**Bridge saw for stone slabs**

**Who needs it**
- Small stone yards that cut worktops, steps and sills from granite and marble.
- They have an overhead crane, few staff and a fitter with hand tools and a grease gun.

**What it must do**
- Take slabs up to 2.8 x 1.8 m and cut them lengthwise and square across without re-lifting the stone.
- Carry 3,000 kg spread over the table.
- Accept slabs up to 800 kg from the crane at 75° or steeper, then lay them flat.
- Use 350 to 600 mm diamond blades with a 50 mm bore, and part stone 180 mm thick.
- Cut at up to 6 m/min, and step between cuts at 3 m/min.
- Hold strip width within 1 mm.

**Site**
- Machine within 6.5 x 5.5 m of floor and 3.4 m of height at full travel, supply hose excluded.
- No more than 7 t, anchored to a concrete floor.
- 400 V three-phase, with 24.5 kW connected at most.
- Water at 3 bar from a 22 mm pipe; the blade needs 3 m³/h.
- Slurry and spray all day: electrical equipment to IP55.

**Safety**
- No single failure of a drive or its supply may drop the slab or the cutting head.
- One stop button removes power from every drive.

**Business**
- 60 machines a year.
- Works cost up to €24,000, for a selling price near €38,000.
- We are a general machine builder. We weld, turn, cut gears, saw, mill, paint, fold and laser-cut; our longest milling table takes 2,440 mm. Outside firms supply castings, forgings, mouldings, extrusions, grinding, heat treatment, plating, joinery and circuit boards.

The designer's answer:

**What the stone asks for**

The table is 3,200 x 2,000 mm, 400 mm longer and 200 mm wider than the largest slab. Three cases set the structure: 3,000 kg lying flat, 800 kg being raised, and a blade that jams while the feed still pushes. Slurry gets everywhere, so the main slides need covers or scrapers.

**Move the bridge, turn the table**

A fixed beam over a travelling table would be stiff. But table, tilting frame and stone make about 4.5 t to move, against 2.4 t for a bridge with its head, and the slides would lie in the slurry under the blade. So the bridge travels on two raised rails.

Cross cuts could come from a turning head. That puts a precise pivot under about 680 kg of lifting head, and makes the bridge drive a cutting feed. Turning the table needs longer rails instead, and sawn steel suits the cost limit better. The bridge travels 3,430 mm, so the blade plane runs from 1,825 mm in front of the turning axis to 1,605 mm behind it. The turned table reaches 1,600 mm.

**Ways that live in oil**

Profiled linear rails would need two parallel beds on stands anchored at the customer's site. I use a V way on the right and a flat way on the left, so the stands need not be parallel to a tenth. Cast-iron shoes run on milled C45 bars in oil troughs under a rubber belt. The troughs are sawn channel in two lengths, because our mill takes 2,440 mm. Their beds are milled after welding, half a rail at a setting, so the step at the middle has to be checked.

One 0.55 kW brake motor turns a cross shaft with a pinion at each end. It gives 3.75 N m x 80 x 0.6 = 180 N m, or 6 kN at the 30 mm pinion radius. The bridge and all it carries weigh about 2,370 kg. At a friction of 0.15, with half the load on 45° flanks, they need 4.2 kN. The reducer is rated 190 N m, so its margin is thin: the drive's 9 kN peak is 270 N m, which its maker must allow or the inverter must cut off.

The shaft is 45 x 7 mm tube, joined by 30 mm journals. Driving the far saddle twists it by about 0.4 mm at the rack with the head in the middle (52 N m), and 0.5 mm with the head at the far end. That saves a second motor but takes half of the 1 mm allowed on a strip, so it stays open.

**Beam and carriage**

The beam is a 300 x 200 x 12 mm hollow section. With 10.0 kN of carriage and head at the middle of 4.9 m, the tube alone sags 1.6 mm. The oil trough welded on top stiffens it. At the end of its stroke a new 350 mm blade dips 18 mm into the timber, so it parts the slab along the whole beam.

The carriage runs on two V ways, and bronze pads under the beam stop it tipping. Its 1.1 kW motor and 40:1 reducer can give 219 N m; the inverter trips at 180 N m, which is 6 kN, but lets 9 kN through for a moment. On a reducer rated 220 N m, that peak needs its maker's word too. Friction takes 10.0 x 1.41 x 0.15 = 2.1 kN, and the rim of a 350 mm blade adds 0.66 kN.

**A head that clears thick stone**

Mounting the blade on the motor shaft is simplest. But a frame 180 motor is 352 mm across, and a 600 mm blade would then cut only 300 − 176 − 8 = 116 mm. So the motor rides on top, and a four-rib belt drives an arbor in a 150 mm housing. The lowest parts near the blade are now the water jets, 89 mm below its axis, which leave 300 − 89 − 8 = 203 mm.

The other motors take 3.85 kW of the 24.5 kW, so 18.5 kW is the largest standard blade motor that fits. At 1:1 the rim runs at 27 m/s on a 350 mm blade and 46 m/s on a 600.

Without a brake the blade would run on after the stop, and could cut someone. So the motor has a 100 N m brake that springs shut when the power goes. With a 600 mm blade about 0.8 kg m² turn at 154 rad/s, and stop in 0.8 x 154 / 100 = 1.2 s once the brake has shut. Braking drags the outer blade flange the way that loosens the nut, so a 6 mm pin in the flange slides into a slot in the arbor and holds it. I allow 150 mm of length for the brake. A front cover as high as the motor would foul it, so the cover ends below, 8 mm clear when the motor is let down to take the belt.

Four chromed 70 mm columns slide in bronze bushes, two on each side of the beam. With both ends held square, a 9 kN jam bends them 0.06 mm over their 430 mm free length, before the play in the bushes. The stroke is 380 mm: 323 mm spans the smallest blade in the timber and the largest just above 180 mm stone, and 57 mm is clearance.

The table needs hydraulics anyway, so two 50/28 mm cylinders lift the head in place of screws. They pull 2 x 1,348 mm² x 8 MPa = 21.6 kN against 6.7 kN. The head sinks by its own weight through a throttle, so it cannot jack the bridge off its ways.

**Tilting past the balance point**

Two 90 mm cylinders at 12 MPa push 153 kN on a 292 mm arm, or 44.5 kN m before losses. Table, frame and an 800 kg slab need 2,300 kg x 9.81 x 0.825 m = 18.6 kN m when flat.

At 85° the load has passed over the hinge and pulls the other way, by no more than 10 kN m. The rod sides can hold 24.8 kN m, so the cylinders have double counterbalance valves. Two removable pegs carry the slab's edge; 3.9 kN on a 76 mm lever bends each 20 mm plate to 28 MPa.

**Turning and locking**

The table turns on two taper roller bearings, steadied by eight track rollers. Four of them stand only 349 mm either side of the axis along the table. With those alone, about half a tonne set down 1.1 m out would lift the table off its far rollers, and then only the hub would hold it. So the other four stand 748 mm out, and the turning cylinder's foot lies 240 mm in front of the axis to leave room for one of them. A cylinder swings it between two stop screws, and a 40 mm pin locks it. Even if all 40 kN rolled at the 825 mm track with a coefficient of 0.01, it would need 330 N m; the drive is rated 1,150.

Flat, each of the two bearers sees 19.7 kN over 1,340 mm: 6.6 kN m on 150,000 mm³, or 44 MPa.

**How sixty a year are made**

Sixty machines do not repay patterns or dies. Frames are sawn hollow section and laser-cut plate, welded, with milling or boring afterwards only where something runs or seats. Covers are folded 2 and 3 mm sheet. Most round parts are turned from bar, and pulleys from continuously cast iron or C45. The arbor is toughened 42CrMo4, ground on its seats. The slats are oak, screwed down singly so that the yard can replace them.

Motors, reducers, cylinders, bearings, chains, switches and the power pack are bought.

**Cables, hoses and control**

One drag chain follows the right rail and another lies behind the beam. Hoses to the tilting frame pass two clamps with a free loop between them. Earth leads join stand, bridge, carriage, head and motor base, because oil and paint do not conduct. Starters, inverters and the safety relay need a cabinet of their own, connected at the right stand. A small board fuses eight valve drivers. The stop button has two break contacts, one for the valve supply and one for the safety relay that drops the motors.

**Assembly and service**

Stands are anchored first, then rails and ways. The bridge is lowered on, then the carriage. Columns and cylinders go in from above and the spindle plate comes up from below. Motor, belt, blade and covers follow. The table slides in from the front as one unit. Shims above the shoes take up wear, a hand pump oils the columns, and hinges, hub and spindle have grease nipples.

**Check against the brief**

- Slab 2.8 x 1.8 m, both directions: met; the table is 3.2 x 2.0 m and the blade axis travels 1,700 mm each way.
- 3,000 kg spread: bearers pass by calculation, with 44 MPa against a yield of 355; the whole load path is to be tested. With the outer rollers 748 mm from the axis, the turning table's own weight of about 1,000 kg holds down 1,000 x 748 / 352 = 2.1 t set 1.1 m out, 1,000 x 748 / 852 = 0.88 t at the very end, or 1,000 x 775 / 1,063 = 0.73 t at a corner. Until the hub is worked out for more, heavier short blocks belong in the middle.
- 75° loading: met, 85°. Raising 800 kg: to be tested.
- 180 mm depth: met, about 200 mm with a 600 mm blade.
- Blades from 350 mm: met, also when worn. The lower limit switch stops the head 3 mm before the stroke ends, so 18 − 3 = 15 mm are left for wear of the radius, and the segments are 12 mm high. A dip of 8 mm would leave only 5 mm. At the switch a new blade is still 5 mm above the slats' screws. A 600 mm blade would go 125 mm deeper, into the steel, so the lower limit's collar must be reset with each blade size.
- 6 and 3 m/min: met, 6.6 and 3.3.
- Strip width within 1 mm: to be tested. An encoder reads 0.075 mm per pulse, but up to 0.5 mm of shaft twist and 0.25 mm of backlash remain. They have to be added up with the play in ways and bushes before release; if the sum passes 1 mm, the far saddle needs its own motor.
- Space: met, about 5.9 x 5.0 x 3.1 m, without the starter cabinet, which stands apart.
- 7 t: estimated at 6.2 t, to be weighed.
- 24.5 kW: motor ratings total 22.35 kW; at usual IE3 efficiencies they draw about 24.5 kW together, and inverters, brakes and controls take that over the limit. The control must keep bridge and feed from running at once, which isn't in the model yet; the input is then to be tested.
- Water: estimated 3.5 m³/h, to be tested; the pressure lost in the long hose through both chains has to be worked out first.
- IP55: the blade, bridge and feed motors are rated so and the buttons IP65; the ratings of the power pack, encoder, limit switches, laser and water valve are to be confirmed, and the assembled control box is to be tested.
- Failed supply and stop button: holding valves on the lift and tilt cylinders, the blade's brake and the button's contacts are provided, to be tested.
- Cost: not costed; parts and hours have to be priced against the €24,000 before release. Sawn frames, oil-bath ways, one bridge motor and the turning table serve it.

One limit remains: the head does not tilt for mitres.

design.py (build123d, millimetres) builds the pieces and their assembly, and ends with product, the parts list, where each made piece names the folder of its shop programs. Part 1 of 6:

FILE: design.py
"""Four-column bridge saw for stone slabs, with a table that tilts and turns."""

import math

from build123d import *


X, Y, Z = Vector(1, 0, 0), Vector(0, 1, 0), Vector(0, 0, 1)
UP_FROM = (Align.CENTER, Align.CENTER, Align.MIN)
DOWN_FROM = (Align.CENTER, Align.CENTER, Align.MAX)
CLEARANCE = {3: 3.4, 4: 4.5, 5: 5.5, 6: 6.6, 8: 9, 10: 11, 12: 13.5, 16: 17.5, 20: 22}
PITCH = {3: 0.5, 4: 0.7, 5: 0.8, 6: 1, 8: 1.25, 10: 1.5, 12: 1.75, 14: 1.5, 16: 2, 18: 1, 20: 2.5}  # M14 and M18 are the fine threads of drain plugs and sensors
PRESS, PRESS_LARGE = 0.07, 0.09  # a bush or a bearing cup stands this much over its seat: up to 50 across, and over
BED, BED_PLAY, SHIM_T, SPOT = 3, 0.1, 2, 1  # milled after welding: the beds of ways and racks, the seats of the shoes' shims, and spot faces
RACK_PLAY = 0.6  # a rack keeps its bar's width, which strays by a quarter of a millimetre, so its bed is this much wider
TOOLING_D = 6.6  # holes that hold a plate down on the mill
NIPPLE_TAP, GREASE_WAY = 8, 4.8  # DIN 71412 M6 grease nipples


def both(*values):
    """Each value with both signs."""
    return sorted(s * v for v in values for s in (-1, 1))


def grid(us, vs):
    return [(u, v) for u in us for v in vs]


def row(count, pitch):
    return [(k - (count - 1) / 2) * pitch for k in range(count)]


def circle_of(count, diameter, first=45):
    return [(diameter / 2 * math.cos(a), diameter / 2 * math.sin(a)) for a in (math.radians(first + 360 * k / count) for k in range(count))]


# ---- Table top. Sections are (width, height, wall)
TABLE_L, TABLE_W, TABLE_TOP = 3200, 2000, 790
SLATS, SLAT_W, SLAT_T, SLAT_L, SLAT_SINK = 24, 122, 50, 1980, (25, 28)
SLAT_PITCH = TABLE_L / SLATS
DECK_T, DECK_SHEETS = 4, 4
EDGE = (120, 55, 7)
JOIST, OUTER_JOIST, JOIST_PITCH = (80, 120, 6), (80, 120, 8), 394  # the slats screw into the outer joists
JOIST_YS = row(4, JOIST_PITCH)
FRAME_TOP = TABLE_TOP - SLAT_T - DECK_T
FRAME_Z = FRAME_TOP - EDGE[0]
CENTRE_PLATE, CENTRE_T = 480, 20
TRACK_R, TRACK_W, TRACK_T, TRACK_BAND = 825, 90, 20, (44, 2)
HOLDER, HOLDER_X, PEG_T, PEG_H = (180, 30, 8), 750, 20, 160
PEG_SCREW_Y, PEG_PAD, PEG_THREAD, PEG_STEM, PEG_BAR = 76, (40, 10), 28, 48, (8, 120)

# ---- Table base and tilting frame
BASE, BASE_POST, BASE_BEAM, BASE_TOP, CAP_T = 1540, (200, 200, 8), (100, 150, 8), 305, 15
BASE_FOOT, FOOT_T = 300, 16
CORNER = (BASE - BASE_POST[0]) / 2
BASE_BEAM_AT = CORNER + 40
TILT_TOP = BASE_TOP + BASE_BEAM[1]
TILT_INSIDE = BASE / 2 - BASE_BEAM[0]
BEARER_X, TIE_Y, PLATE_T = 300, 390, 20
HINGE, HINGE_X = (-825, 300), 624  # y and z of the tilt axis
RAM_X, RAM_FOOT, RAM_HEAD = 510, (-540, 95), (250, 390)
TILT_RANGE, TURN_RANGE = 85, 90
PIN_D, CHEEK_T, CHEEK_GAP, LUG_T, HINGE_BUSH_D = 40, 20, 30, 25, 48
PIN_HEAD, PIN_SCREWS = (76, 8), grid([0], both(29))
HUB_D, HUB_Z, HUB_H, AXLE_D, AXLE_COLLAR_D = 190, 330, 236, 100, 120
TABLE_BEARING, TABLE_BEARING_ZS = (100, 150, 32), (360, 519)  # 32020 taper roller
HUB_SCREWS = circle_of(4, 170)
HUB_DECK_TOP = TILT_TOP + PLATE_T
CRANK, TURN_FOOT = (-198, -198), (850, -240)
TURN_Z, STUD_D, TURN_EYE_W = (HUB_DECK_TOP + FRAME_Z - CENTRE_T) / 2, 25, 20
STUD_H = TURN_Z - TURN_EYE_W / 2 - HUB_DECK_TOP
STEADY_ANGLES, STEADY_T, ROLLER, ROLLER_COLLAR, ROLLER_STUD = (25, 65, 115, 155, 205, 245, 295, 335), 25, (62, 29), 28, (24, 45)  # KRE 62 track rollers
ROLLER_Z = FRAME_Z - TRACK_T + TRACK_BAND[1] - ROLLER[0] / 2
TURN_STOP_Y, TURN_STOP_Z, TURN_STOP_T = -80, 585, 25
STOP_GUSSET_X, TURN_SENSOR_Z, SENSING_GAP = 691, 580, 3
CLAMP, CLAMP_LANES, CLAMP_SCREWS = (30, 150, 32), {-44: 13, -22: 13, 0: 10, 22: 10, 36: 5, 45: 5, 54: 5}, grid([0], both(64))
BASE_CLAMP_Y, TILT_CLAMP_Y, CLAMP_PAD_T = -420, -500, 10
LOCK_R, LOCK_STROKE, LOCK_D, LOCK_GUIDE_H, LOCK_PIN_Z, LOCK_PIN_L = JOIST_YS[-1], 40, 40, 90, 505, 96
LOCK_SCREWS = grid(both(38), both(38))
SEAT_D, SEAT_H, SEAT_PAD_T, SEAT_SCREWS, SEAT_SINK = 96, 33, 12, circle_of(6, 70, 0), (18, 13)

# ---- Stands and rails: x points outward from the rail's middle
RAIL_X, STAND_Y, RAIL_W = 2450, 180, 180
POST, POST_PITCH, STAND_TOP = (RAIL_W, 120, 8), 1380, 1330
POST_YS, BAY_YS, BAY = row(4, POST_PITCH), row(3, POST_PITCH), POST_PITCH - POST[1]
STAND_L, RAIL_OVERHANG = 3 * POST_PITCH + POST[1], 240  # the rails run on past the rear posts, so that the blade covers the turned table
RAIL_L, RAIL_Y = STAND_L + RAIL_OVERHANG, STAND_Y + RAIL_OVERHANG / 2
STAND_BEAM, SILL, SILL_TOP = (RAIL_W, 180, 8), (RAIL_W, 100, 6), 465
GUSSET_T, KNEE = 10, 200
PAD_T, PAD_YS, PAD_SCREWS = 23, row(7, POST_PITCH / 2), [(70, 35), (-70, -35)]
RAIL_FOOT_T, RAIL_WEB, RAIL_TROUGH = 15, (100, 120, 10), (RAIL_W, 50, 15)
RAIL_Z = STAND_TOP + PAD_T
WEB_Z = RAIL_Z + RAIL_FOOT_T
TROUGH_Z = WEB_Z + RAIL_WEB[1]
RAIL_FLOOR = TROUGH_Z + RAIL_TROUGH[2] - BED
RIB_YS, RIB_T = row(9, 460), 12
RAIL_END_T, COVER_Z, COVER_T, COVER_W, CLAMP_Z, CLAMP_XS = 10, 1600, 3, RAIL_W, 1575, both(58)
DRAIN_D, DRAIN_L, DRAIN_RISE = 14, 10, BED + 7.5
BUFFER_D, BUFFER_L, BUFFER_STUD, BUFFER_POST_L = 40, 40, 25, 40
BUFFER_REACH = BUFFER_POST_L + BUFFER_L
SIDE_TRAY, SIDE_TRAY_X, SIDE_TRAY_Z, SIDE_TRAY_L = (130, 60, 4), 215, 1390, 3180
SIDE_TRAY_Y, FLAG_L, FLAG_W = POST_YS[1] + (SIDE_TRAY_L - POST[1]) / 2, 104, 80
SHELF_L, SHELF_W, SHELF_AT = 290, 240, ((-2010, 1125), (-1880, 1275))

# ---- Ways, racks and pinions. The right rail and the beam have V ways; the left rail has a flat one, so the stands need not be parallel to a tenth
WAY_L, WAY_W, WAY_H, WAY_FLAT, WAY_SINK = 2200, 60, 35, 24, (17.5, 11)
WAY_HOLES = row(5, 510)
WAY_SCREWS = [c + h for c in both(WAY_L / 2) for h in WAY_HOLES]
SHOE_L, SHOE_W, SHOE_H, SHOE_RISE, SHOE_DEPTH, SHOE_SINK, SHOE_HOLES, OIL_FILM = 200, WAY_W, 35, 19, 18, (15, 9), both(70), 0.05
SHOE_MOUTH = WAY_FLAT / 2 + WAY_H - SHOE_RISE + OIL_FILM  # half the groove's width at the shoe's face
MODULE, PINION_TEETH, PINION_W, PINION_HUB, BACKLASH = 3, 20, 35, (50, 18), 0.25
PINION_R, RACK_PITCH, RACK = MODULE * PINION_TEETH / 2, math.pi * MODULE, 30
RACK_BACK = RACK - MODULE
RAIL_RACK_TEETH, RAIL_RACK_X, RAIL_RACK_SCREW_X, RAIL_RACK_HOLES, RAIL_WAY_X = 392, -54, -60, row(8, 460), 20
BEAM_RACK_TEETH, BEAM_RACK_HOLES, BEAM_RACK_INSET = 374, row(6, 660), 16
SHAFT_D, SHAFT_KEY, SHAFT_BUSH = 30, (8, 7, 45), (38, 30)  # DIN 6885 key: width, height, length; ISO 2795 bush
SHAFT_Z = RAIL_FLOOR + RACK_BACK + PINION_R

# ---- Bridge: y from the beam's middle
BRIDGE_Y = -300
BEAM, BEAM_L, BEAM_Z, BEAM_TROUGH, BEAM_TOP = (300, 200, 12), 4630, 1520, (300, 62, 15), 1880
BEAM_DECK = BEAM_Z + BEAM[1]
BEAM_FLOOR = BEAM_DECK + BEAM_TROUGH[2] - BED
FACE_T, FACE_H = 8, BEAM[1] + BEAM_TROUGH[1]
FACE_Y = -BEAM[0] / 2 - FACE_T
BEAM_WAY_Y, FEED_AXIS = 100, (255, 22)
ROOF_L, ROOF_T, ROOF_WEB_Y, ROOF_SKIRT, ROOF_SCREW_Y, ROOF_HOLES = 1540, 2, 58, 70, 45, both(520, 720)
ROOF_XS = row(3, ROOF_L + 3)
LIP_W, LIP_T = 112, 3
DOG_BAR_L, DOG_BAR_W, DOG_BAR_T, DOG_Z, DOG_BAR_HOLES = 4500, 26, 8, 1708, row(13, 360)
DOG_BAR_HOLE_D, DOG_BAR_SINK = 6.6, 11.2  # for ISO 10642 M5, with room for the holes to stray along the bar
DOG, DOG_XS, DOG_SCREWS, DOVETAIL = (136, 96, 14), (-1575, 1220), grid(both(52), both(33)), 60
DOG_SCREW_L, BAND_H, BAND_T = 16, 100, 4
PLUGS, PLUG_D, PLUG_L = grid(both(2280), (1662, 1758)), 46, 20
BEAM_DRAINS = grid(both(2290), [BEAM_FLOOR + DRAIN_RISE])
BADGE, BADGE_X = (250, 54, 1.5), 2130
FLANGE_T, FLANGE_W, SADDLE_Z = 20, 430, 1495
FLANGE_SCREWS, FLANGE_DOWELS = grid(both(187), (1540, 1690, 1840)), grid(both(187), [1615])
SADDLE_L, SADDLE_IN, SADDLE_TOP, SADDLE_OUT_T, SADDLE_LID_T = 1100, 95, 1770, 15, 10
SADDLE_SHOE_YS, SHOE_PLATE_L, SADDLE_SENSOR_YS = (-440, 250), 220, (-470, 250)
SKID_D, SKID_YS = 20, (-535, -70, 70, 345)
BRIDGE_ENDS = [RAIL_Y + s * (RAIL_L / 2 - BUFFER_REACH - SHOE_PLATE_L / 2) - y for s, y in zip((-1, 1), SADDLE_SHOE_YS)]
SADDLE_TAPS = grid(both(300, 500), (1660, 1730))
SADDLE_OUT = SADDLE_IN + SADDLE_OUT_T
JOURNAL_X, JOURNAL_L = 760, 160
PLUMMER, PLUMMER_XS, PLUMMER_HOLES = (100, 54, 30), both(JOURNAL_X, 2295), both(36)
PLUMMER_H = SHAFT_Z - BEAM_Z - BEAM[2]
JOINT_X, TORQUE_TUBE, TORQUE_TUBE_L, PIN_IN = 2200, (45, 7), 1480, 30  # the cross shaft: three tubes, pinned to two journals and two stubs
STOP_AT = (215, 1620)
SHIELD_Y, SHIELD_W, SHIELD_Z, SHIELD_TOP, SHIELD_REACH, SHIELD_R, SHIELD_T = -720, 500, 1352, 1868, 140, 90, 3
BEAM_TRAY, BEAM_TRAY_Y, BEAM_TRAY_Z, TRAY_END_T = (130, 80, 4), 515, 1760, 10
CHAIN_W, CHAIN_H, CHAIN_LINK, CHAIN_R, CHAIN_LENGTHS = 110, 44, 62.5, 120, (2400, 2400)

# ---- Worm drives
REDUCER_W, WORM_OFFSET, REDUCER_SCREWS = 112, 75, grid(both(68), (-68, 25))
REDUCER_REGISTER, REDUCER_WASHER = (58, 5), (21, 8.4, 4)  # the H8 recess round the output; DIN 7349 washer
PEDESTAL, PEDESTAL_H, PEDESTAL_T = (120, 120, 6), 45, 20
BRIDGE_RATIO, FEED_RATIO, GEARMOTOR_FACE, GEARMOTOR_FLANGE_T, GEARMOTOR_SCREWS = 80, 40, 115, 14, circle_of(4, 165)  # B5 flange of IEC 80 and 90
BRIDGE_MOTOR, FEED_MOTOR = (19, 40, 6, 122, 292), (24, 50, 8, 138, 262)  # IEC 80 with brake, IEC 90: shaft, its length, key, body, length
BRIDGE_DRIVE_X = RAIL_X + SADDLE_OUT + PEDESTAL_H + PEDESTAL_T
FLANGE_BEARING_SCREWS, FLANGE_BEARING_T, ENCODER_POST, ENCODER_ARM = grid(both(58.5), [0]), 13, (20, 50), (100, 0.8)  # UCFL 206

# ---- Carriage: x and y from its middle
HEAD_X, HEAD_TRAVEL = -140, 3400
CARRIAGE_W, CARRIAGE_D, CARRIAGE_Z, CARRIAGE_TOP, TUNNEL = 680, 636, 1510, 1975, (360, 1895)
CARRIAGE_SIDE_T, CARRIAGE_WALL_T, CARRIAGE_SOLE_T = 15, 8, 15
CARRIAGE_IN_W, CARRIAGE_IN_D = CARRIAGE_W - 2 * CARRIAGE_SIDE_T, CARRIAGE_D - 2 * CARRIAGE_WALL_T
STOP_X = (HEAD_TRAVEL + CARRIAGE_W) / 2 + BUFFER_REACH
CARRIAGE_SHOE_X, LEDGE_Y = 220, 64
KEEPER_X, KEEPER_Y, KEEPER_SCREWS, KEEPER_PAD_D, KEEPER_PAD_H, KEEPER_STEM = 280, 98, grid(both(25), both(198)), 50, 5, 48
KEEPER_PADS, KEEPER_TRACK = grid([0], both(KEEPER_Y)), (2020, KEEPER_PAD_D, 4)
COLUMN_D, COLUMN_L, COLUMN_LEAD, COLUMN_X, COLUMN_Y = 70, 1120, 0.6, 175, 248
COLUMNS = grid(both(COLUMN_X), both(COLUMN_Y))
GUIDE_D, GUIDE_BORE, GUIDE_L, BUSH_D, BUSH_L, WIPER_H, OIL_PORT_Z = 102, 76, 585, 82, 80, 7, 1990
LIFT_STROKE, LIFT_RAM, LIFT_RAM_SCREWS, BOOT = 380, (274, -258), grid([0], both(46)), (70, 3, 440)
LIFT_RANGE = (-20, LIFT_STROKE - 20)  # at its lowest the smallest blade is 18 into the timber when new, so it still parts the slab when worn
HANGER_D, HANGER_Z, HANGER_BORE, HANGER_SPIGOT = 60, 1796, 34, (52, 6)  # the spigot's bore and length
HANGER_SEAL, HANGER_SEAL_SEAT = (SHAFT_D, 40, 4), 5
OILER_AT, VALVE_AT, JUNCTION_AT = (-402, -220), (0, -120), (-150, 40)
SENSOR_L, LIFT_SENSOR_ZS, LIFT_CAP_H, CHECK_VALVE_H = 55, (1770, 1600), 70, 44  # one switch for head down, one for head up
CHAIN_ARM_X, CHAIN_ARM_TOP = -290, 2190
STAND_EARTH, BRIDGE_EARTH_X, CARRIAGE_EARTH, HEAD_EARTH, MOTOR_EARTH = (-205, 0), 135, (-290, 100), (-195, 290), (-200, 0)
EARTH_LUG_T, EARTH_WASHER = 1.5, (15, 8.4, 0.8)  # DIN 6798 A, pressed flat

# ---- Lifting group
BLADE_D, BLADE_T, BLADE_Y, BLADE_SEAT_D, BLADE_FLANGE_D = 350, 3.2, -505, 50, 160
SPINDLE_Z = TABLE_TOP + BLADE_D / 2 + 2
LIFT_PLATE_T, LIFT_PLATE_W, LIFT_PLATE_BACK, SPINDLE_PLATE_Z = 25, 440, 325, 1075
COLUMN_Z = SPINDLE_PLATE_Z + LIFT_PLATE_T
DECK_TOP = COLUMN_Z - SPOT + COLUMN_L + LIFT_PLATE_T
SOLE, SOLE_YS, SOLE_SCREWS, SOLE_DOWEL, CRADLE_T = (230, 110, 22), (-270, 170), grid(both(94), [0]), (94, 36), 25
SOLE_Z = SPINDLE_PLATE_Z + SPOT - SOLE[2]
SPINDLE_BEARING, SPINDLE_TUBE, CAP_SCREWS = (65, 120, 23), (150, 110), circle_of(6, 135, 30)  # 7213 and 6213; the housing outside and inside
CAP_SPIGOT, CAP_T_SPINDLE, CAP_L, CAP_NOSE_D, CAP_RECESS, CAP_NIP, SEAL = 14, 14, 45, 104, (106, 9), 0.3, (70, 90, 10)
ARBOR_D, ARBOR_FRONT, ARBOR_REAR, ARBOR_SHOULDERS, HUB_SHOULDERS = 75, -565, 402, (-365, 250), (-430, 292)
ARBOR_THREAD, ARBOR_THREAD_END, ARBOR_KEY, ARBOR_KEY_YS = 42, -528, (14, 9, 45), (-465, 350)
FRONT_NUT_Y, REAR_NUT_Y, REAR_FLOAT = ARBOR_SHOULDERS[0] - 2 * SPINDLE_BEARING[2], ARBOR_SHOULDERS[1] + SPINDLE_BEARING[2], 3
CAP_YS = (FRONT_NUT_Y - CAP_SPIGOT, REAR_NUT_Y + REAR_FLOAT + CAP_SPIGOT)
MOTOR_PULLEY, SPINDLE_PULLEY, GROOVES, GROOVE_PITCH, PULLEY_W, PULLEY_HUB, PULLEY_BORE_L = 140, 140, 4, 19, 82, 48, 112  # ISO 4183 B grooves
GROOVE_TOP, GROOVE_DEPTH, GROOVE_ANGLE, GROOVE_RISE = 16.2, 15, 34, 3.5
MOTOR_H, MOTOR_SHAFT_D, MOTOR_FOOT_T, MOTOR_FEET = 180, 48, 22, grid(both(139.5), (-70, 171))  # IEC 180M feet, 279 x 241
MOTOR_BASE_Z, MOTOR_STUDS, MOTOR_STUD_L = DECK_TOP + 50, grid(both(196), (-85, 185)), 140
BELT_TRAVEL = 30  # the motor goes this far down its studs to take the belt, and up to tighten it
MOTOR_Z = MOTOR_BASE_Z + PLATE_T + MOTOR_H
GUARD_W, GUARD_D, GUARD_Z, GUARD_TOP, GUARD_T, GUARD_SCREW_XS, GUARD_SIDE_ZS = 250, 110, SPINDLE_Z - 83, 2615, 2, both(98), (950, 1740, 2530)
FASCIA_W, FASCIA_TOP, FASCIA_T, FASCIA_RIB_W, BULKHEAD_T = 530, 2280, 2, 184, 10  # it ends below the motor, also when that is let down to take the belt
FASCIA_YS = (-325, -375, -440, -465)  # back of the return, wing tip, wing root, rib
FASCIA_SCREWS = grid(both(170), [-362])
HOOD_LEFT, HOOD_RIGHT, HOOD_Z, HOOD_TOP, HOOD_FLAT, HOOD_SLOPE, HOOD_RISE = -515, 345, 943, 1283, 100, 0.6, 38
HOOD_BACK_Y, HOOD_DEPTH, HOOD_BEVEL, HOOD_T, HOOD_BOSS = -467, 62, 22, 3, (190, 26)
HOOD_POSTS, HOOD_SCREWS = [(-470, 990), (-300, 1118), (300, 1120)], grid(both(60, 170), [SPINDLE_PLATE_Z + LIFT_PLATE_T / 2])
PIPE_D, PIPE_WALL, PIPE_AT, PIPE_ZS, PIPE_CLIP_ZS, CLIP_T, CLIP_REACH = 22, 1.5, (290, -350), (980, 2255), (1112, 2155), 10, 25
JET_D, JET_BORE, JET_X = 13, 10, 7  # the two jets' hose, and their ports beside the pipe's axis

# ---- Controls and supplies
BOX, BOX_T, BOX_FOOT_T, BOX_AT, BOX_TURN = (490, 150, 370), 2, 6, (2604, -564), -77
BOX_SCREWS = [(-60, -420), (-60, -300), (-60, -180), (10, -420)]
PANEL, PANEL_T, PANEL_SCREWS = (462, 342), 4, grid((-220, 0, 220), both(160))
BOX_FRAME_T, BOX_WINDOW, GASKET_W, GASKET_T = 5, (410, 290), 8, 7  # the foam is squeezed to the frame's thickness
DISPLAY_AT, DISPLAY, DISPLAY_SCREWS = (-112, 68), (196, 146), grid(both(90), both(65))
BUTTONS = grid((35, 85, 135, 185), (10, 68, 126)) + grid((-180, -120), (-60, -120)) + grid((85, 135), (-55, -120))
RED_BUTTONS, STOP_BUTTON = grid([185], (-55, -120)), (-10, -70)
BUTTON_SEAL, BUTTON_GROOVE = (23, 1.5), (2.1, 1.15)  # the O-ring under each bezel, and its groove's width and depth
BOARD, BOARD_HOLES, STANDOFF_H = (180, 110, 1.6), grid((-84, 0, 84), both(49)), 12
PACK_AT, CONNECTOR_AT, CONNECTOR_SCREWS = (2820, -1200), (-1380, 1235), grid(both(165), [0])
COUPLING_L, SOCKET_L = 44, 20
INLET_X, INLET_TOP, INLET_BOTTOM, INLET_VALVE_Z, INLET_R = 38, 1070, 303, 940, 44


# ================================================================ sketches and features that many pieces share

def at(x=0, y=0, z=0, up=Z, along=None):
    """A place whose own z points up, and whose own x points along."""
    return Location(Plane((x, y, z), x_dir=along or (Y if abs(up.X) > 0.9 else X), z_dir=up))


def outline(*corners):
    """A polygon; a corner with a third number is rounded to it."""
    face = Face(Wire.make_polygon([c[:2] for c in corners]))
    for x, y, radius in (c for c in corners if len(c) == 3):
        face = face.fillet_2d(radius, [face.vertices().sort_by_distance((x, y, 0))[0]])
    return face if face.normal_at().Z > 0 else -face


def mirrored(*corners):
    """A polygon from the corners of its right half."""
    return outline(*corners, *((-c[0], *c[1:]) for c in reversed(corners)))


def box_tube(w, h, wall):
    with BuildSketch(Plane.YZ) as section:
        RectangleRounded(w, h, 2 * wall)
        RectangleRounded(w - 2 * wall, h - 2 * wall, wall, mode=Mode.SUBTRACT)
    return section.sketch


def channel(w, h, wall):
    return Plane.YZ * mirrored((w / 2, 0), (w / 2, h), (w / 2 - wall, h), (w / 2 - wall, wall))


def beside(points, gap):
    """The line that runs gap to the left of the points."""
    points = [Vector(p) for p in points]
    normals = [Z.cross(b - a).normalized() for a, b in zip(points, points[1:])]
    normals = [normals[0], *normals, normals[-1]]
    return [tuple(p + (m + n) * (gap / (1 + m.dot(n))))[:2] for p, m, n in zip(points, normals, normals[1:])]


def folded(points, t, radius):
    """The section of a folded sheet that lies to the left of the points."""
    other, near, far = beside(points, t), [], []
    for a, b, c, o in zip(points, points[1:], points[2:], other[1:]):
        left = (Vector(b) - Vector(a)).cross(Vector(c) - Vector(b)).Z > 0
        near.append((*b, radius + t * left))
        far.append((*o, radius + t * (not left)))
    return outline(points[0], *near, points[-1], other[-1], *far[::-1], other[0])


def turned(outside, inside=(), start=0, lead=1.0):
    """The half section of a round piece: steps (diameter, z at their end), with a lead-in on every edge."""
    def run(steps):
        return [p for (d, z), (_, z0) in zip(steps, [(0, start), *steps]) for p in ((d / 2, z0), (d / 2, z))]
    ring = [Vector(p) for p in run(outside) + run(inside or [(0, outside[-1][1])])[::-1]]
    corners = []
    for a, b, c in zip(ring[-1:] + ring, ring, ring[1:] + ring[:1]):
        size = min(lead, 0.4 * (b - a).length, 0.4 * (c - b).length)
        sharp = lead and b.X > 0 and (b - a).cross(c - b).Z > 0
        corners += [b + (a - b).normalized() * size, b + (c - b).normalized() * size] if sharp else [b]
    return Plane.XZ * outline(*(tuple(c)[:2] for c in corners))


def drill(face, spots, d, depth):
    """Holes of diameter d down from a face. Those at a thread's major diameter are tapped."""
    with Locations(face), Locations(*spots):
        Cylinder(d / 2, depth, align=DOWN_FROM, mode=Mode.SUBTRACT)


def block(x0, x1, y0, y1, z0, z1, mode=Mode.ADD):
    with Locations(((x0 + x1) / 2, (y0 + y1) / 2, z0)):
        Box(x1 - x0, y1 - y0, z1 - z0, align=UP_FROM, mode=mode)


def boss(place, d, length, mode=Mode.ADD):
    with Locations(place):
        Cylinder(d / 2, length, align=UP_FROM, mode=mode)


def grease_way(face, depth):
    """A nipple's tapped hole, and the drilling behind it."""
    drill(face, [(0, 0)], 6, NIPPLE_TAP)
    drill(face, [(0, 0)], GREASE_WAY, depth)


def beds(length, lanes, z0, z1):
    """Grooves along x; lanes are (y, width)."""
    for y, width in lanes:
        block(-length / 2, length / 2, y - width / 2, y + width / 2, z0, z1, Mode.SUBTRACT)


def key_depth(key):
    """DIN 6885: how deep the key lies in its shaft."""
    return {8: 4, 14: 5.5}[key[0]]


def keyseat(place, key):
    """A closed keyseat under a place on the shaft's surface, along its x."""
    with BuildSketch(Plane(place)) as seat:
        SlotOverall(key[2] + 0.2, key[0])
    extrude(seat.sketch, amount=-key_depth(key), mode=Mode.SUBTRACT)


def keyway_to(bore, key):
    return bore / 2 + key[1] - key_depth(key) + 0.3


def keyway(bore, key, z0, z1):
    block(0, keyway_to(bore, key), -key[0] / 2, key[0] / 2, z0, z1, Mode.SUBTRACT)


def cut_tube(section, length):
    """A sawn length of stock along x, as it comes."""
    with BuildPart() as piece:
        extrude(section, amount=length / 2, both=True)
    return piece.part


def cut_plate(length, width, t, holes=(), corner=2):
    """A rectangular plate; holes are (spots, diameter)."""
    with BuildPart() as piece:
        with BuildSketch():
            RectangleRounded(length, width, corner)
        extrude(amount=t)
        for spots, d in holes:
            drill(at(z=t), spots, d, t)
    return piece.part


def ring(d, bore, length, lead=0.5):
    with BuildPart() as piece:
        revolve(turned([(d, length)], [(bore, length)], lead=lead), Axis.Z)
    return piece.part


# ================================================================ standard parts

def make_screw(name):
    """ISO 4762, 4017, 7380, 7045, 10642 and 4026 screws, and pan-head tapping screws, by their name."""
    kind, size = name.split()
    d, length = map(float, size.lstrip("M").split("x"))
    cap = {4: 7, 5: 8.5, 6: 10, 8: 13, 10: 16, 12: 18, 16: 24, 20: 30}
    key = {4: 3, 5: 4, 6: 5, 8: 6, 10: 8, 12: 10, 16: 14, 20: 17}
    tip = [(0, -length), (d / 2 - 0.6, -length), (d / 2, 0.6 - length)]
    if kind == "ISO4762":
        head, socket = [(d / 2, 0), (cap[d] / 2, 0), (cap[d] / 2, 0.9 * d), (0.44 * cap[d], d), (0, d)], (key[d], d, 0.55 * d)
    elif kind == "ISO7380":
        r = {4: 3.8, 5: 4.75, 6: 5.25, 8: 7}[d]
        head, socket = [(d / 2, 0), (r, 0), (r, 0.08 * d), (0.85 * r, 0.27 * d), (0.42 * r, 0.55 * d), (0, 0.55 * d)], (0.62 * d, 0.55 * d, 0.33 * d)
    elif kind == "ISO10642":
        head, socket = [(d / 2, -0.62 * d), (1.12 * d, 0), (0, 0)], (0.62 * d, 0, 0.4 * d)
    elif kind == "ISO4026":
        head, socket = [(d / 2, 0), (0, 0)], (d / 2, 0, 0.45 * d)
    elif kind == "ISO4017":
        head, socket = [(d / 2, 0), (0, 0)], None
    else:
        head, socket = [(d / 2, 0), (0.94 * d, 0), (0.94 * d, 0.4 * d), (0.55 * d, 0.8 * d), (0, 0.8 * d)], (0.5 * d, 0.8 * d, 0.4 * d)
    if kind == "TAPPING":
        tip = [(0, -length), (0.1 * d, -length), (d / 2, 0.8 * d - length)]
    with BuildPart() as piece:
        revolve(Plane.XZ * outline(*tip, *head), Axis.Z)
        with BuildSketch(Plane.XY.offset(socket[1] if socket else 0)):
            RegularPolygon((socket[0] if socket else cap[d]) / 2, 6, major_radius=False)
        extrude(amount=-socket[2] if socket else 0.625 * d, mode=Mode.SUBTRACT if socket else Mode.ADD)
    return piece.part


def make_nut(d, flats, height):
    with BuildPart() as piece:
        with BuildSketch():
            RegularPolygon(flats / 2, 6, major_radius=False)
            Circle(d / 2, mode=Mode.SUBTRACT)
        extrude(amount=height)
    return piece.part


def make_stop_nut(d, flats, height, top):
    """ISO 7040 nut with its nylon ring."""
    with BuildPart() as piece:
        add(make_nut(d, flats, height))
        revolve(turned([(0.9 * flats, top)], [(d, top)], height, 0), Axis.Z)
    return piece.part


def make_locknut(d, outer, height):
    """A KMK shaft nut with four spanner slots."""
    with BuildPart() as piece:
        revolve(turned([(outer, height)], [(d, height)]), Axis.Z)
        with PolarLocations(outer / 2, 4):
            Box(7, 8, 2 * height, mode=Mode.SUBTRACT)
    return piece.part


def make_pin(d, length):
    with BuildPart() as piece:
        revolve(turned([(d, length)], lead=d / 10), Axis.Z)
    return piece.part


def make_key(key):
    with BuildPart() as piece:
        with BuildSketch():
            SlotOverall(key[2], key[0])
        extrude(amount=key[1])
    return piece.part


def make_inner_ring(size):
    """A bearing's inner ring with its rolling elements."""
    bore, d, width = size
    with BuildPart() as piece:
        split = (bore + d) / 2
        revolve(turned([(split - 8, 4), (split + 4, width - 4), (split - 8, width)], [(bore, width)], lead=1.2), Axis.Z)
    return piece.part


def make_outer_ring(size):
    bore, d, width = size
    with BuildPart() as piece:
        split = (bore + d) / 2
        revolve(turned([(d, width)], [(split - 1, 3.95), (split + 4.1, width - 3.95), (split - 1, width)], lead=1.2), Axis.Z)
    return piece.part


def make_lip_seal(bore, d, width):
    """A DIN 3760 shaft seal, or a rod wiper."""
    with BuildPart() as piece:
        r, outer, depth = bore / 2, d / 2, (d - bore) / 2
        revolve(Plane.XZ * outline((r + 0.4 * depth, 0), (outer, 0), (outer, width), (r + 0.2 * depth, width), (r, 0.6 * width), (r, 0.4 * width), (r + 0.4 * depth, 0.6 * width)), Axis.Z)
    return piece.part


def make_o_ring(bore, cord):
    with BuildPart() as piece:
        Torus((bore + cord) / 2, cord / 2)
    return piece.part


def make_buffer():
    with BuildPart() as piece:
        revolve(turned([(10, 0), (BUFFER_D, BUFFER_L)], start=-BUFFER_STUD, lead=0), Axis.Z)
        fillet(piece.edges().sort_by(Axis.Z)[-1], 8)
    return piece.part


def make_grease_nipple():
    with BuildPart() as piece:
        revolve(turned([(6, 0), (4.8, 7), (6.5, 10.5)], start=-5.5, lead=0.6), Axis.Z)
        with BuildSketch():
            RegularPolygon(3.5, 6, major_radius=False)
        extrude(amount=3)
    return piece.part


def make_drain_plug():
    with BuildPart() as piece:
        revolve(turned([(DRAIN_D, 0), (19, 3)], start=-DRAIN_L, lead=0.6), Axis.Z)
        with BuildSketch():
            RegularPolygon(6.5, 6, major_radius=False)
        extrude(amount=9)
    return piece.part


def make_sensor():
    """An M18 inductive switch; its sensing face is z = 0."""
    with BuildPart() as piece:
        revolve(turned([(18, SENSOR_L), (12, SENSOR_L + 12)], lead=0.5), Axis.Z)
    return piece.part


def make_earth_lug():
    """A ring terminal; its barrel points along x."""
    with BuildPart() as piece:
        boss(at(), 16, EARTH_LUG_T)
        block(0, 12, -3.5, 3.5, 0, EARTH_LUG_T)
        boss(at(10, 0, 3.5, X), 7, 14)
        drill(at(z=EARTH_LUG_T), [(0, 0)], 8.4, EARTH_LUG_T)
    return piece.part


def make_ram_barrel(bore, rod, length, eye, width, stroke, ports):
    """A welded hydraulic cylinder along z from its foot eye; both ports face the way given."""
    with BuildPart() as piece:
        gland = length - 2.2 * eye
        boss(at(z=1.6 * eye), 1.19 * bore, gland - 1.6 * eye)
        with Locations(at(up=X)):
            Cylinder(1.1 * eye, width)
        block(-width / 2, width / 2, -0.9 * eye, 0.9 * eye, 0, 1.7 * eye)
        for z in (2.4 * eye, gland - 40):
            boss(at(*(ports * 0.5 * bore + Z * z), ports), 24, 0.1 * bore + 16)
        boss(at(z=2.4 * eye), bore, stroke + 50, Mode.SUBTRACT)
        boss(at(z=2.4 * eye + 10), rod + 0.1, length, Mode.SUBTRACT)
        drill(at(x=width / 2, up=X), [(0, 0)], eye, width)
    return piece.part


def make_ram_rod(bore, rod, length, eye, width, out=0):
    """Its piston, rod and eye, in the barrel's coordinates, with the piston out by so much."""
    with BuildPart() as piece:
        boss(at(z=2.4 * eye + out), bore - 0.1, 50)
        boss(at(z=2.4 * eye + out), rod, length - 4.1 * eye)
        with Locations(at(z=length + out, up=X)):
            Cylinder(1.1 * eye, width)
        block(-width / 2, width / 2, -0.4 * rod, 0.4 * rod, length + out - 1.8 * eye, length + out)
        drill(at(x=width / 2, z=length + out, up=X), [(0, 0)], eye, width)
    return piece.part


def swung(point, centre, angle):
    return tuple(Vector(centre) + (Vector(point) - Vector(centre)).rotate(Axis.Z, angle))[:2]


# The tilt cylinders end the tilt at the top, and have stroke to spare when the frame lies on the base. The turn cylinder has stroke to spare at both stop screws.
TILT_STROKE, TURN_STROKE = 480, 410
TILT_SHUT = math.dist(RAM_FOOT, swung(RAM_HEAD, HINGE, TILT_RANGE)) - TILT_STROKE
TURN_SHUT = (math.dist(TURN_FOOT, CRANK) + math.dist(TURN_FOOT, swung(CRANK, (0, 0), TURN_RANGE)) - TURN_STROKE) / 2
TILT_RAM = (90, 50, TILT_SHUT, PIN_D, CHEEK_GAP - 2)  # bore, rod, length shut, eye, eye's width
TURN_RAM = (50, 28, TURN_SHUT, STUD_D, TURN_EYE_W)


def chain_path(fixed, moving, length):
    """Points along a drag chain that leaves its fixed end along +x, turns up and comes back to its moving end."""
    loop = (length - math.pi * CHAIN_R + fixed[0] + moving[0]) / 2
    top = (loop, fixed[1] + 2 * CHAIN_R)
    lower = [(fixed[0] + (loop - fixed[0]) * k / (n := round((loop - fixed[0]) / CHAIN_LINK)), fixed[1]) for k in range(round((loop - fixed[0]) / CHAIN_LINK))]
    bend = [(loop + CHAIN_R * math.sin(a), fixed[1] + CHAIN_R * (1 - math.cos(a))) for a in (math.pi * k / 6 for k in range(6))]
    n = round((loop - moving[0]) / CHAIN_LINK)
    upper = [(loop + (moving[0] - loop) * k / n, top[1] + (moving[1] - top[1]) * math.sin(math.pi / 2 * min(1, k / (n - 2)))) for k in range(n + 1)]
    return lower + bend + upper


def make_drag_chain(path, fixed):
    """Side links and cross bars along a path in the xy plane; the end link, the first if fixed or else the last, takes two screws."""
    with BuildPart() as piece:
        left, right = beside(path, CHAIN_H / 2), beside(path, -CHAIN_H / 2)
        for side in (-1, 1):
            extrude(Plane.XY.offset(side * (CHAIN_W / 2 - 4)) * outline(*left, *right[::-1]), amount=4, both=True)
        drill(at(z=CHAIN_W / 2), path[1:-1], 14, CHAIN_W)
        links = [at(*tuple((Vector(a) + Vector(b)) / 2), along=(Vector(b) - Vector(a)).normalized()) for a, b in zip(path, path[1:])]
        end, side = (links.pop(0), -1) if fixed else (links.pop(), 1)
        with Locations(*links), Locations((0, CHAIN_H / 2 - 3), (0, 3 - CHAIN_H / 2)):
            Box(24, 4, CHAIN_W - 8)
        with Locations(end * Pos(0, side * (CHAIN_H / 2 - 2))):
            Box(50, 4, CHAIN_W - 8)
        drill(end * at(y=side * (CHAIN_H / 2 - 4), up=-Y * side), grid([0], both(30)), CLEARANCE[6], 4)
    return piece.part


SIDE_CHAIN = chain_path((700, SIDE_TRAY_Z + SIDE_TRAY[2] + CHAIN_H / 2), (BRIDGE_Y + 300, SIDE_TRAY_Z + SIDE_TRAY[2] + CHAIN_H / 2 + 2 * CHAIN_R), CHAIN_LENGTHS[0])  # y, z
BEAM_CHAIN = chain_path((400, BEAM_TRAY_Z + BEAM_TRAY[2] + CHAIN_H / 2), (-HEAD_X - CHAIN_ARM_X - 50, CHAIN_ARM_TOP + CHAIN_H / 2), CHAIN_LENGTHS[1])  # -x, z
SIDE_RUNS, BEAM_RUNS = (SIDE_CHAIN[:11], SIDE_CHAIN[-7:]), (BEAM_CHAIN[:-16], BEAM_CHAIN[-14:])


def chain_ends(path):
    """Where the screws of the fixed and of the moving end link lie along the chain."""
    return (path[0][0] + path[1][0]) / 2, (path[-1][0] + path[-2][0]) / 2


# ================================================================ stands and rails

def make_stand_foot():
    return cut_plate(400, 260, FOOT_T, [(grid(both(160), both(90)), CLEARANCE[20])], 12)  # for M20 floor anchors


def make_stand_post():
    return cut_tube(box_tube(*POST), STAND_TOP - FOOT_T)


def make_stand_beam():
    return cut_tube(box_tube(*STAND_BEAM), BAY)


def make_stand_sill():
    return cut_tube(box_tube(*SILL), BAY)


def make_knee_gusset():
    with BuildPart() as piece:
        extrude(outline((20, 0), (KNEE, 0), (KNEE, 15), (15, KNEE), (0, KNEE), (0, 20)), amount=GUSSET_T)
    return piece.part


def make_foot_gusset():
    with BuildPart() as piece:
        extrude(outline((15, 0), (95, 0), (60, 365), (12, 405), (0, 405), (0, 15)), amount=GUSSET_T)
    return piece.part


def make_rail_pad():
    return cut_plate(*POST[:2], PAD_T, [(PAD_SCREWS, 12)], 12)


def make_splash_panel():
    return cut_plate(POST_PITCH - 40, 760, 3)


def make_shelf():
    with BuildPart() as piece:
        half = SHELF_W / 2
        extrude(Plane.YZ * folded([(half, -28), (half, 0), (-half, 0), (-half, -28)], 3, 3), amount=SHELF_L / 2, both=True)
        drill(at(), [((PEG_H - EDGE[0]) / 2 - PEG_SCREW_Y, 0)], PEG_PAD[0] + 4, 3)  # a peg's pad hangs in here
    return piece.part


def make_tray_bracket():
    with BuildPart() as piece:
        reach, top = SIDE_TRAY_X + SIDE_TRAY[0] / 2 - RAIL_W / 2, SIDE_TRAY_Z - STAND_TOP
        extrude(outline((0, -160), (20, -160), (reach, top - 25), (reach, top), (45, top), (45, -15, 10), (0, -15)), amount=GUSSET_T)
    return piece.part


def make_side_tray():
    with BuildPart() as piece:
        extrude(channel(*SIDE_TRAY), amount=SIDE_TRAY_L / 2, both=True)
        drill(at(z=SIDE_TRAY[2]), grid([chain_ends(SIDE_CHAIN)[0] - STAND_Y - SIDE_TRAY_Y], both(30)), CLEARANCE[6], SIDE_TRAY[2])
    return piece.part


def make_limit_flag():
    return cut_plate(FLAG_L, FLAG_W, 8)


def make_connector_plate():
    return cut_plate(450, 120, 10, [(CONNECTOR_SCREWS + [STAND_EARTH], 8)], 6)


def make_rail_foot():
    with BuildPart() as piece:
        Box(RAIL_L, RAIL_W, RAIL_FOOT_T, align=UP_FROM)
        drill(at(z=RAIL_FOOT_T), [(y + v + STAND_Y - RAIL_Y, -u) for y in PAD_YS for u, v in PAD_SCREWS], CLEARANCE[12], RAIL_FOOT_T)
    return piece.part


def make_rail_web():
    with BuildPart() as piece:
        extrude(box_tube(*RAIL_WEB), amount=RAIL_L / 2, both=True)
        drill(at(z=RAIL_WEB[1] / 2), grid(WAY_SCREWS, [-RAIL_WAY_X]), CLEARANCE[10], RAIL_WEB[2])
    return piece.part


def make_rail_rib():
    return cut_plate((RAIL_W - RAIL_WEB[0]) / 2, RAIL_WEB[1], RIB_T)


RAIL_BEDS = [(-RAIL_WAY_X, WAY_W + BED_PLAY), (-RAIL_RACK_X, RACK + RACK_PLAY)]


def make_rail_trough(side):
    """The oil bath, welded to the web and the ends. The way's screws are sealed in its tapped floor, the rack's by bonded washers."""
    with BuildPart() as piece:  # two lengths, butt-welded and ground flush: the long mill takes 2440
        extrude(channel(*RAIL_TROUGH), amount=RAIL_L / 2, dir=X * side)
        t = RAIL_FLOOR - TROUGH_Z
        beds(RAIL_L, RAIL_BEDS, t, t + BED)
        drill(at(z=t), grid(WAY_SCREWS, [-RAIL_WAY_X]), 10, t)
        drill(at(z=t), grid(RAIL_RACK_HOLES, [-RAIL_RACK_SCREW_X]), CLEARANCE[8], t)
    return piece.part


SHOE_PLATE_Z = RAIL_FLOOR + SHOE_RISE + SHOE_H


def make_rail_end():
    with BuildPart() as piece:
        Box(RAIL_W, COVER_Z - WEB_Z, RAIL_END_T, align=(Align.CENTER, Align.MIN, Align.MIN))
        face = at(y=-WEB_Z, z=RAIL_END_T)
        drill(face, grid(CLAMP_XS, [CLAMP_Z]), 6, RAIL_END_T)
        drill(face, [(0, RAIL_FLOOR + DRAIN_RISE)], DRAIN_D, RAIL_END_T)
    return piece.part


def make_buffer_post():
    with BuildPart() as piece:
        Cylinder(BUFFER_D / 2, BUFFER_POST_L, align=UP_FROM)
        drill(at(z=BUFFER_POST_L), [(0, 0)], 10, BUFFER_STUD + 3)
    return piece.part


def make_way():
    with BuildPart() as piece:
        extrude(Plane.YZ * mirrored((WAY_W / 2, 0), (WAY_W / 2, WAY_H - (WAY_W - WAY_FLAT) / 2), (WAY_FLAT / 2, WAY_H)), amount=WAY_L / 2, both=True)
        drill(at(z=WAY_H), grid(WAY_HOLES, [0]), CLEARANCE[10], WAY_H)
        drill(at(z=WAY_H), grid(WAY_HOLES, [0]), *WAY_SINK)
    return piece.part


def make_shoe():
    with BuildPart() as piece:
        extrude(Plane.YZ * mirrored((SHOE_MOUTH - SHOE_DEPTH, SHOE_DEPTH), (SHOE_MOUTH, 0), (SHOE_W / 2, 0), (SHOE_W / 2, SHOE_H)), amount=SHOE_L / 2, both=True)
        drill(at(z=SHOE_H), grid(SHOE_HOLES, [0]), CLEARANCE[8], SHOE_H)
        drill(at(z=SHOE_DEPTH, up=-Z), grid(SHOE_HOLES, [0]), *SHOE_SINK)
    return piece.part


def make_flat_way():
    with BuildPart() as piece:
        Box(WAY_L, WAY_W, SHOE_RISE, align=UP_FROM)
        drill(at(z=SHOE_RISE), grid(WAY_HOLES, [0]), CLEARANCE[10], SHOE_RISE)
        drill(at(z=SHOE_RISE), grid(WAY_HOLES, [0]), *WAY_SINK)
    return piece.part


def make_flat_shoe():
    with BuildPart() as piece:
        block(-SHOE_L / 2, SHOE_L / 2, -SHOE_W / 2, SHOE_W / 2, OIL_FILM, SHOE_H)
        drill(at(z=SHOE_H), grid(SHOE_HOLES, [0]), CLEARANCE[8], SHOE_H)
        drill(at(up=-Z), grid(SHOE_HOLES, [0]), SHOE_SINK[0], SHOE_DEPTH + SHOE_SINK[1])
    return piece.part


def make_shoe_shim():
    """Chosen at assembly, and again after wear: it levels the slide and sets the depth of the bridge's pinions in their racks."""
    return cut_plate(SHOE_L, SHOE_W, SHIM_T, [(grid(SHOE_HOLES, [0]), CLEARANCE[8])])


def rack_side(teeth):
    """A rack's side, with its pitch line on the x axis."""
    lean, half, root = math.tan(math.radians(20)), teeth * RACK_PITCH / 2, 1.25 * MODULE
    gap = [(RACK_PITCH / 4 + MODULE * lean, MODULE), (RACK_PITCH / 4 - root * lean, -root)]
    gaps = [(c + s * u, v) for c in row(teeth, RACK_PITCH)[::-1] for s in (1, -1) for u, v in gap[::s]]
    return Plane.XZ * outline((-half, -RACK_BACK), (half, -RACK_BACK), (half, MODULE), *gaps, (-half, MODULE))


def make_rail_rack():
    with BuildPart() as piece:
        extrude(rack_side(RAIL_RACK_TEETH), amount=RACK / 2, both=True)
        drill(at(z=-RACK_BACK, up=-Z), grid(RAIL_RACK_HOLES, [RAIL_RACK_SCREW_X - RAIL_RACK_X]), 8, 15)
    return piece.part


def make_way_cover():
    """A slack rubber belt that lies on the trough's rims and shuts it. The saddle's skids lift it over shoes and pinion as they pass."""
    with BuildPart() as piece:
        half = RAIL_L / 2 + RAIL_END_T
        extrude(Plane.YZ * mirrored((half, 0), (half, -50), (half + COVER_T, -50), (half + COVER_T, COVER_T)), amount=COVER_W / 2, both=True)
        for side in (-1, 1):
            drill(at(y=side * (half + COVER_T), z=CLAMP_Z - COVER_Z, up=Y * side), grid(CLAMP_XS, [0]), CLEARANCE[6], COVER_T)
    return piece.part


def make_cover_clamp():
    return cut_plate(COVER_W, 16, 4, [(grid(CLAMP_XS, [0]), CLEARANCE[6])])


# ================================================================ bridge

def make_beam():
    with BuildPart() as piece:
        extrude(box_tube(*BEAM), amount=BEAM_L / 2, both=True)
        drill(at(z=-BEAM[1] / 2, up=-Z), grid(PLUMMER_XS, PLUMMER_HOLES), CLEARANCE[8], BEAM[2])
        drill(at(y=-BEAM[0] / 2, z=-BEAM_Z - BEAM[1] / 2, up=-Y), [p for p in PLUGS if p[1] < BEAM_DECK], 12, BEAM[2])
    return piece.part


def make_keeper_track():
    """A strip under the beam, faced parallel to the ways' beds after welding."""
    return cut_plate(*KEEPER_TRACK)


BEAM_RACK_SCREWS = [(FEED_AXIS[0] + x, FEED_AXIS[1] - PINION_R - BEAM_RACK_INSET) for x in BEAM_RACK_HOLES]
# The beam's rack lies with its back against the flank of its bed, which sets the mesh; the play is on the side of the teeth.
BEAM_BEDS = [*((y, WAY_W + BED_PLAY) for y in both(BEAM_WAY_Y)), (FEED_AXIS[1] - PINION_R - RACK_BACK + (RACK + RACK_PLAY) / 2, RACK + RACK_PLAY)]


def make_beam_trough(side):
    """The oil bath. It is filled to the upper plugs on the beam's face, and drained at the back."""
    with BuildPart() as piece:  # two lengths, like the rail's
        extrude(channel(*BEAM_TROUGH), amount=BEAM_L / 2, dir=X * side)
        wall, t = BEAM_TROUGH[2], BEAM_FLOOR - BEAM_DECK
        beds(BEAM_L, BEAM_BEDS, t, wall)
        drill(at(z=t), grid(WAY_SCREWS, both(BEAM_WAY_Y)), 10, t)
        drill(at(z=t), BEAM_RACK_SCREWS, 8, t)
        drill(at(z=wall), grid([x + h for x in ROOF_XS for h in ROOF_HOLES], both(ROOF_SCREW_Y)), 6, wall)
        drill(at(y=-BEAM[0] / 2, z=-BEAM_DECK, up=-Y), [p for p in PLUGS if p[1] > BEAM_DECK], 12, wall)
        drill(at(y=BEAM[0] / 2, z=-BEAM_DECK, up=Y, along=-X), BEAM_DRAINS, DRAIN_D, wall)
    return piece.part


def make_beam_face():
    with BuildPart() as piece:
        Box(BEAM_L, FACE_H, FACE_T, align=UP_FROM)
        face = at(y=-BEAM_Z - FACE_H / 2, z=FACE_T)
        drill(face, grid(DOG_BAR_HOLES, [DOG_Z]), 5, FACE_T)
        drill(face, PLUGS, CLEARANCE[12], FACE_T)
    return piece.part


def make_beam_band():
    """The raised band along the foot of the beam's face."""
    with BuildPart() as piece:
        Box(BEAM_L, BAND_H, BAND_T, align=UP_FROM)
    return piece.part

def make_beam_flange():
    with BuildPart() as piece:
        with BuildSketch():
            with Locations((0, (BEAM_TOP - SADDLE_Z) / 2)):
                RectangleRounded(FLANGE_W, BEAM_TOP - SADDLE_Z, 8)
            with Locations((0, BEAM_Z + BEAM[2] - 2 + 70 - SADDLE_Z)):
                RectangleRounded(200, 140, 20, mode=Mode.SUBTRACT)  # the cross shaft goes in here
        extrude(amount=FLANGE_T)
        face = at(y=-SADDLE_Z, z=FLANGE_T)
        drill(face, FLANGE_SCREWS, CLEARANCE[16], FLANGE_T)
        drill(face, FLANGE_DOWELS, 12, FLANGE_T)
    return piece.part


def make_stop_lug():
    with BuildPart() as piece:
        reach = STOP_AT[0] - BEAM[0] / 2
        extrude(outline((0, -70), (reach + 30, -30, 10), (reach + 30, 30, 10), (0, 70)), amount=PLATE_T)
    return piece.part


def make_beam_rack():
    with BuildPart() as piece:
        extrude(rack_side(BEAM_RACK_TEETH), amount=RACK / 2, both=True)
        side = at(y=-RACK / 2, up=-Y)
        drill(side, grid(BEAM_RACK_HOLES, [-BEAM_RACK_INSET]), CLEARANCE[8], RACK)
    return piece.part


def make_way_roof():
    with BuildPart() as piece:
        top, edge = BEAM_TOP - BEAM_FLOOR - BED - ROOF_T, -FACE_Y - ROOF_T
        web = ROOF_WEB_Y + ROOF_T
        extrude(Plane.YZ * folded([(ROOF_SCREW_Y - 9, 0), (web, 0), (web, top), (edge, top), (edge, top + ROOF_T - ROOF_SKIRT)], ROOF_T, 2), amount=ROOF_L / 2, both=True)
        drill(at(z=ROOF_T), grid(ROOF_HOLES, [ROOF_SCREW_Y]), CLEARANCE[6], ROOF_T)
    return piece.part


def make_slot_lip():
    """Two rubber lips shut the slot between the roofs; the feed shaft's hanger parts them as it passes."""
    with BuildPart() as piece:
        half, x, open_by = BEAM_L / 2 - 2, HEAD_X + FEED_AXIS[0], HANGER_D / 2 + 1
        extrude(outline((-half, 0.2), (x - 160, 0.2), (x - 18, open_by), (x + 18, open_by), (x + 160, 0.2), (half, 0.2), (half, LIP_W), (-half, LIP_W)), amount=LIP_T)
    return piece.part


DOG_BAR_BACK = DOG_BAR_W - 2 * DOG_BAR_T / math.tan(math.radians(DOVETAIL))
DOG_GAP, DOG_SLOT = 1, DOG_BAR_T - 0.5  # a dog stands clear of the beam, and its four screws bear on the beam and draw it on to the bar's flanks


def make_dog_bar():
    with BuildPart() as piece:
        extrude(Plane.YZ * mirrored((DOG_BAR_BACK / 2, 0), (DOG_BAR_W / 2, DOG_BAR_T)), amount=DOG_BAR_L / 2, both=True)
        with Locations(*[(x, 0, DOG_BAR_T) for x in DOG_BAR_HOLES]):
            CounterSinkHole(DOG_BAR_HOLE_D / 2, DOG_BAR_SINK / 2, counter_sink_angle=90)
    return piece.part


DOG_MOUTH = DOG_BAR_BACK / 2 + DOG_GAP / math.tan(math.radians(DOVETAIL)) + 0.04
DOG_THROAT = DOG_MOUTH + DOG_SLOT / math.tan(math.radians(DOVETAIL))


def make_dog():
    with BuildPart() as piece:
        with BuildSketch():
            RectangleRounded(*DOG[:2], 20)
        extrude(amount=DOG[2])
        extrude(Plane.YZ * mirrored((DOG_MOUTH, 0), (DOG_THROAT, DOG_SLOT)), amount=DOG[0], both=True, mode=Mode.SUBTRACT)
        drill(at(z=DOG[2]), DOG_SCREWS, 8, DOG[2])
    return piece.part


def make_oil_plug():
    with BuildPart() as piece:
        revolve(turned([(12, -5), (9.4, 0), (PLUG_D, 10)], start=-PLUG_L), Axis.Z)
    return piece.part


def make_badge():
    return cut_plate(*BADGE, corner=4)


def make_saddle_inner():
    with BuildPart() as piece:
        low, high = SADDLE_TOP - SADDLE_Z, BEAM_TOP - SADDLE_Z
        extrude(mirrored((SADDLE_L / 2, 0, 8), (SADDLE_L / 2, low), (FLANGE_W / 2 + 70, low, 20), (FLANGE_W / 2 + 10, high, 8)), amount=FLANGE_T)
        face = at(y=-SADDLE_Z, z=FLANGE_T)
        for spots, d in ((FLANGE_SCREWS, 16), (FLANGE_DOWELS, 12), (SADDLE_TAPS, 8), ([(0, SHAFT_Z)], 72)):
            drill(face, spots, d, FLANGE_T)
    return piece.part


def make_saddle_outer():
    shaft = SHAFT_Z - (SADDLE_Z + SADDLE_TOP) / 2
    return cut_plate(SADDLE_L, SADDLE_TOP - SADDLE_Z, SADDLE_OUT_T, [([(0, shaft)], 36), ([(u, shaft + v) for u, v in FLANGE_BEARING_SCREWS], 12)])


SHIM_SEAT_W, SHOE_PLATE_TOOLING, LEDGE_TOOLING = SHOE_W + 2, grid(both(80), [45]), grid(both(70, 260), [165])


def make_shoe_plate(milled=True):
    with BuildPart() as piece:
        add(cut_plate(SHOE_PLATE_L, 2 * SADDLE_IN, PLATE_T, [(grid(SHOE_HOLES, [-RAIL_WAY_X]), 8), (SHOE_PLATE_TOOLING, TOOLING_D)]))
        if milled:
            beds(SHOE_PLATE_L, [(-RAIL_WAY_X, SHIM_SEAT_W)], 0, SHIM_T)
    return piece.part


def make_cover_skid():
    with BuildPart() as piece:
        Cylinder(SKID_D / 2, 2 * SADDLE_IN, align=UP_FROM)
    return piece.part
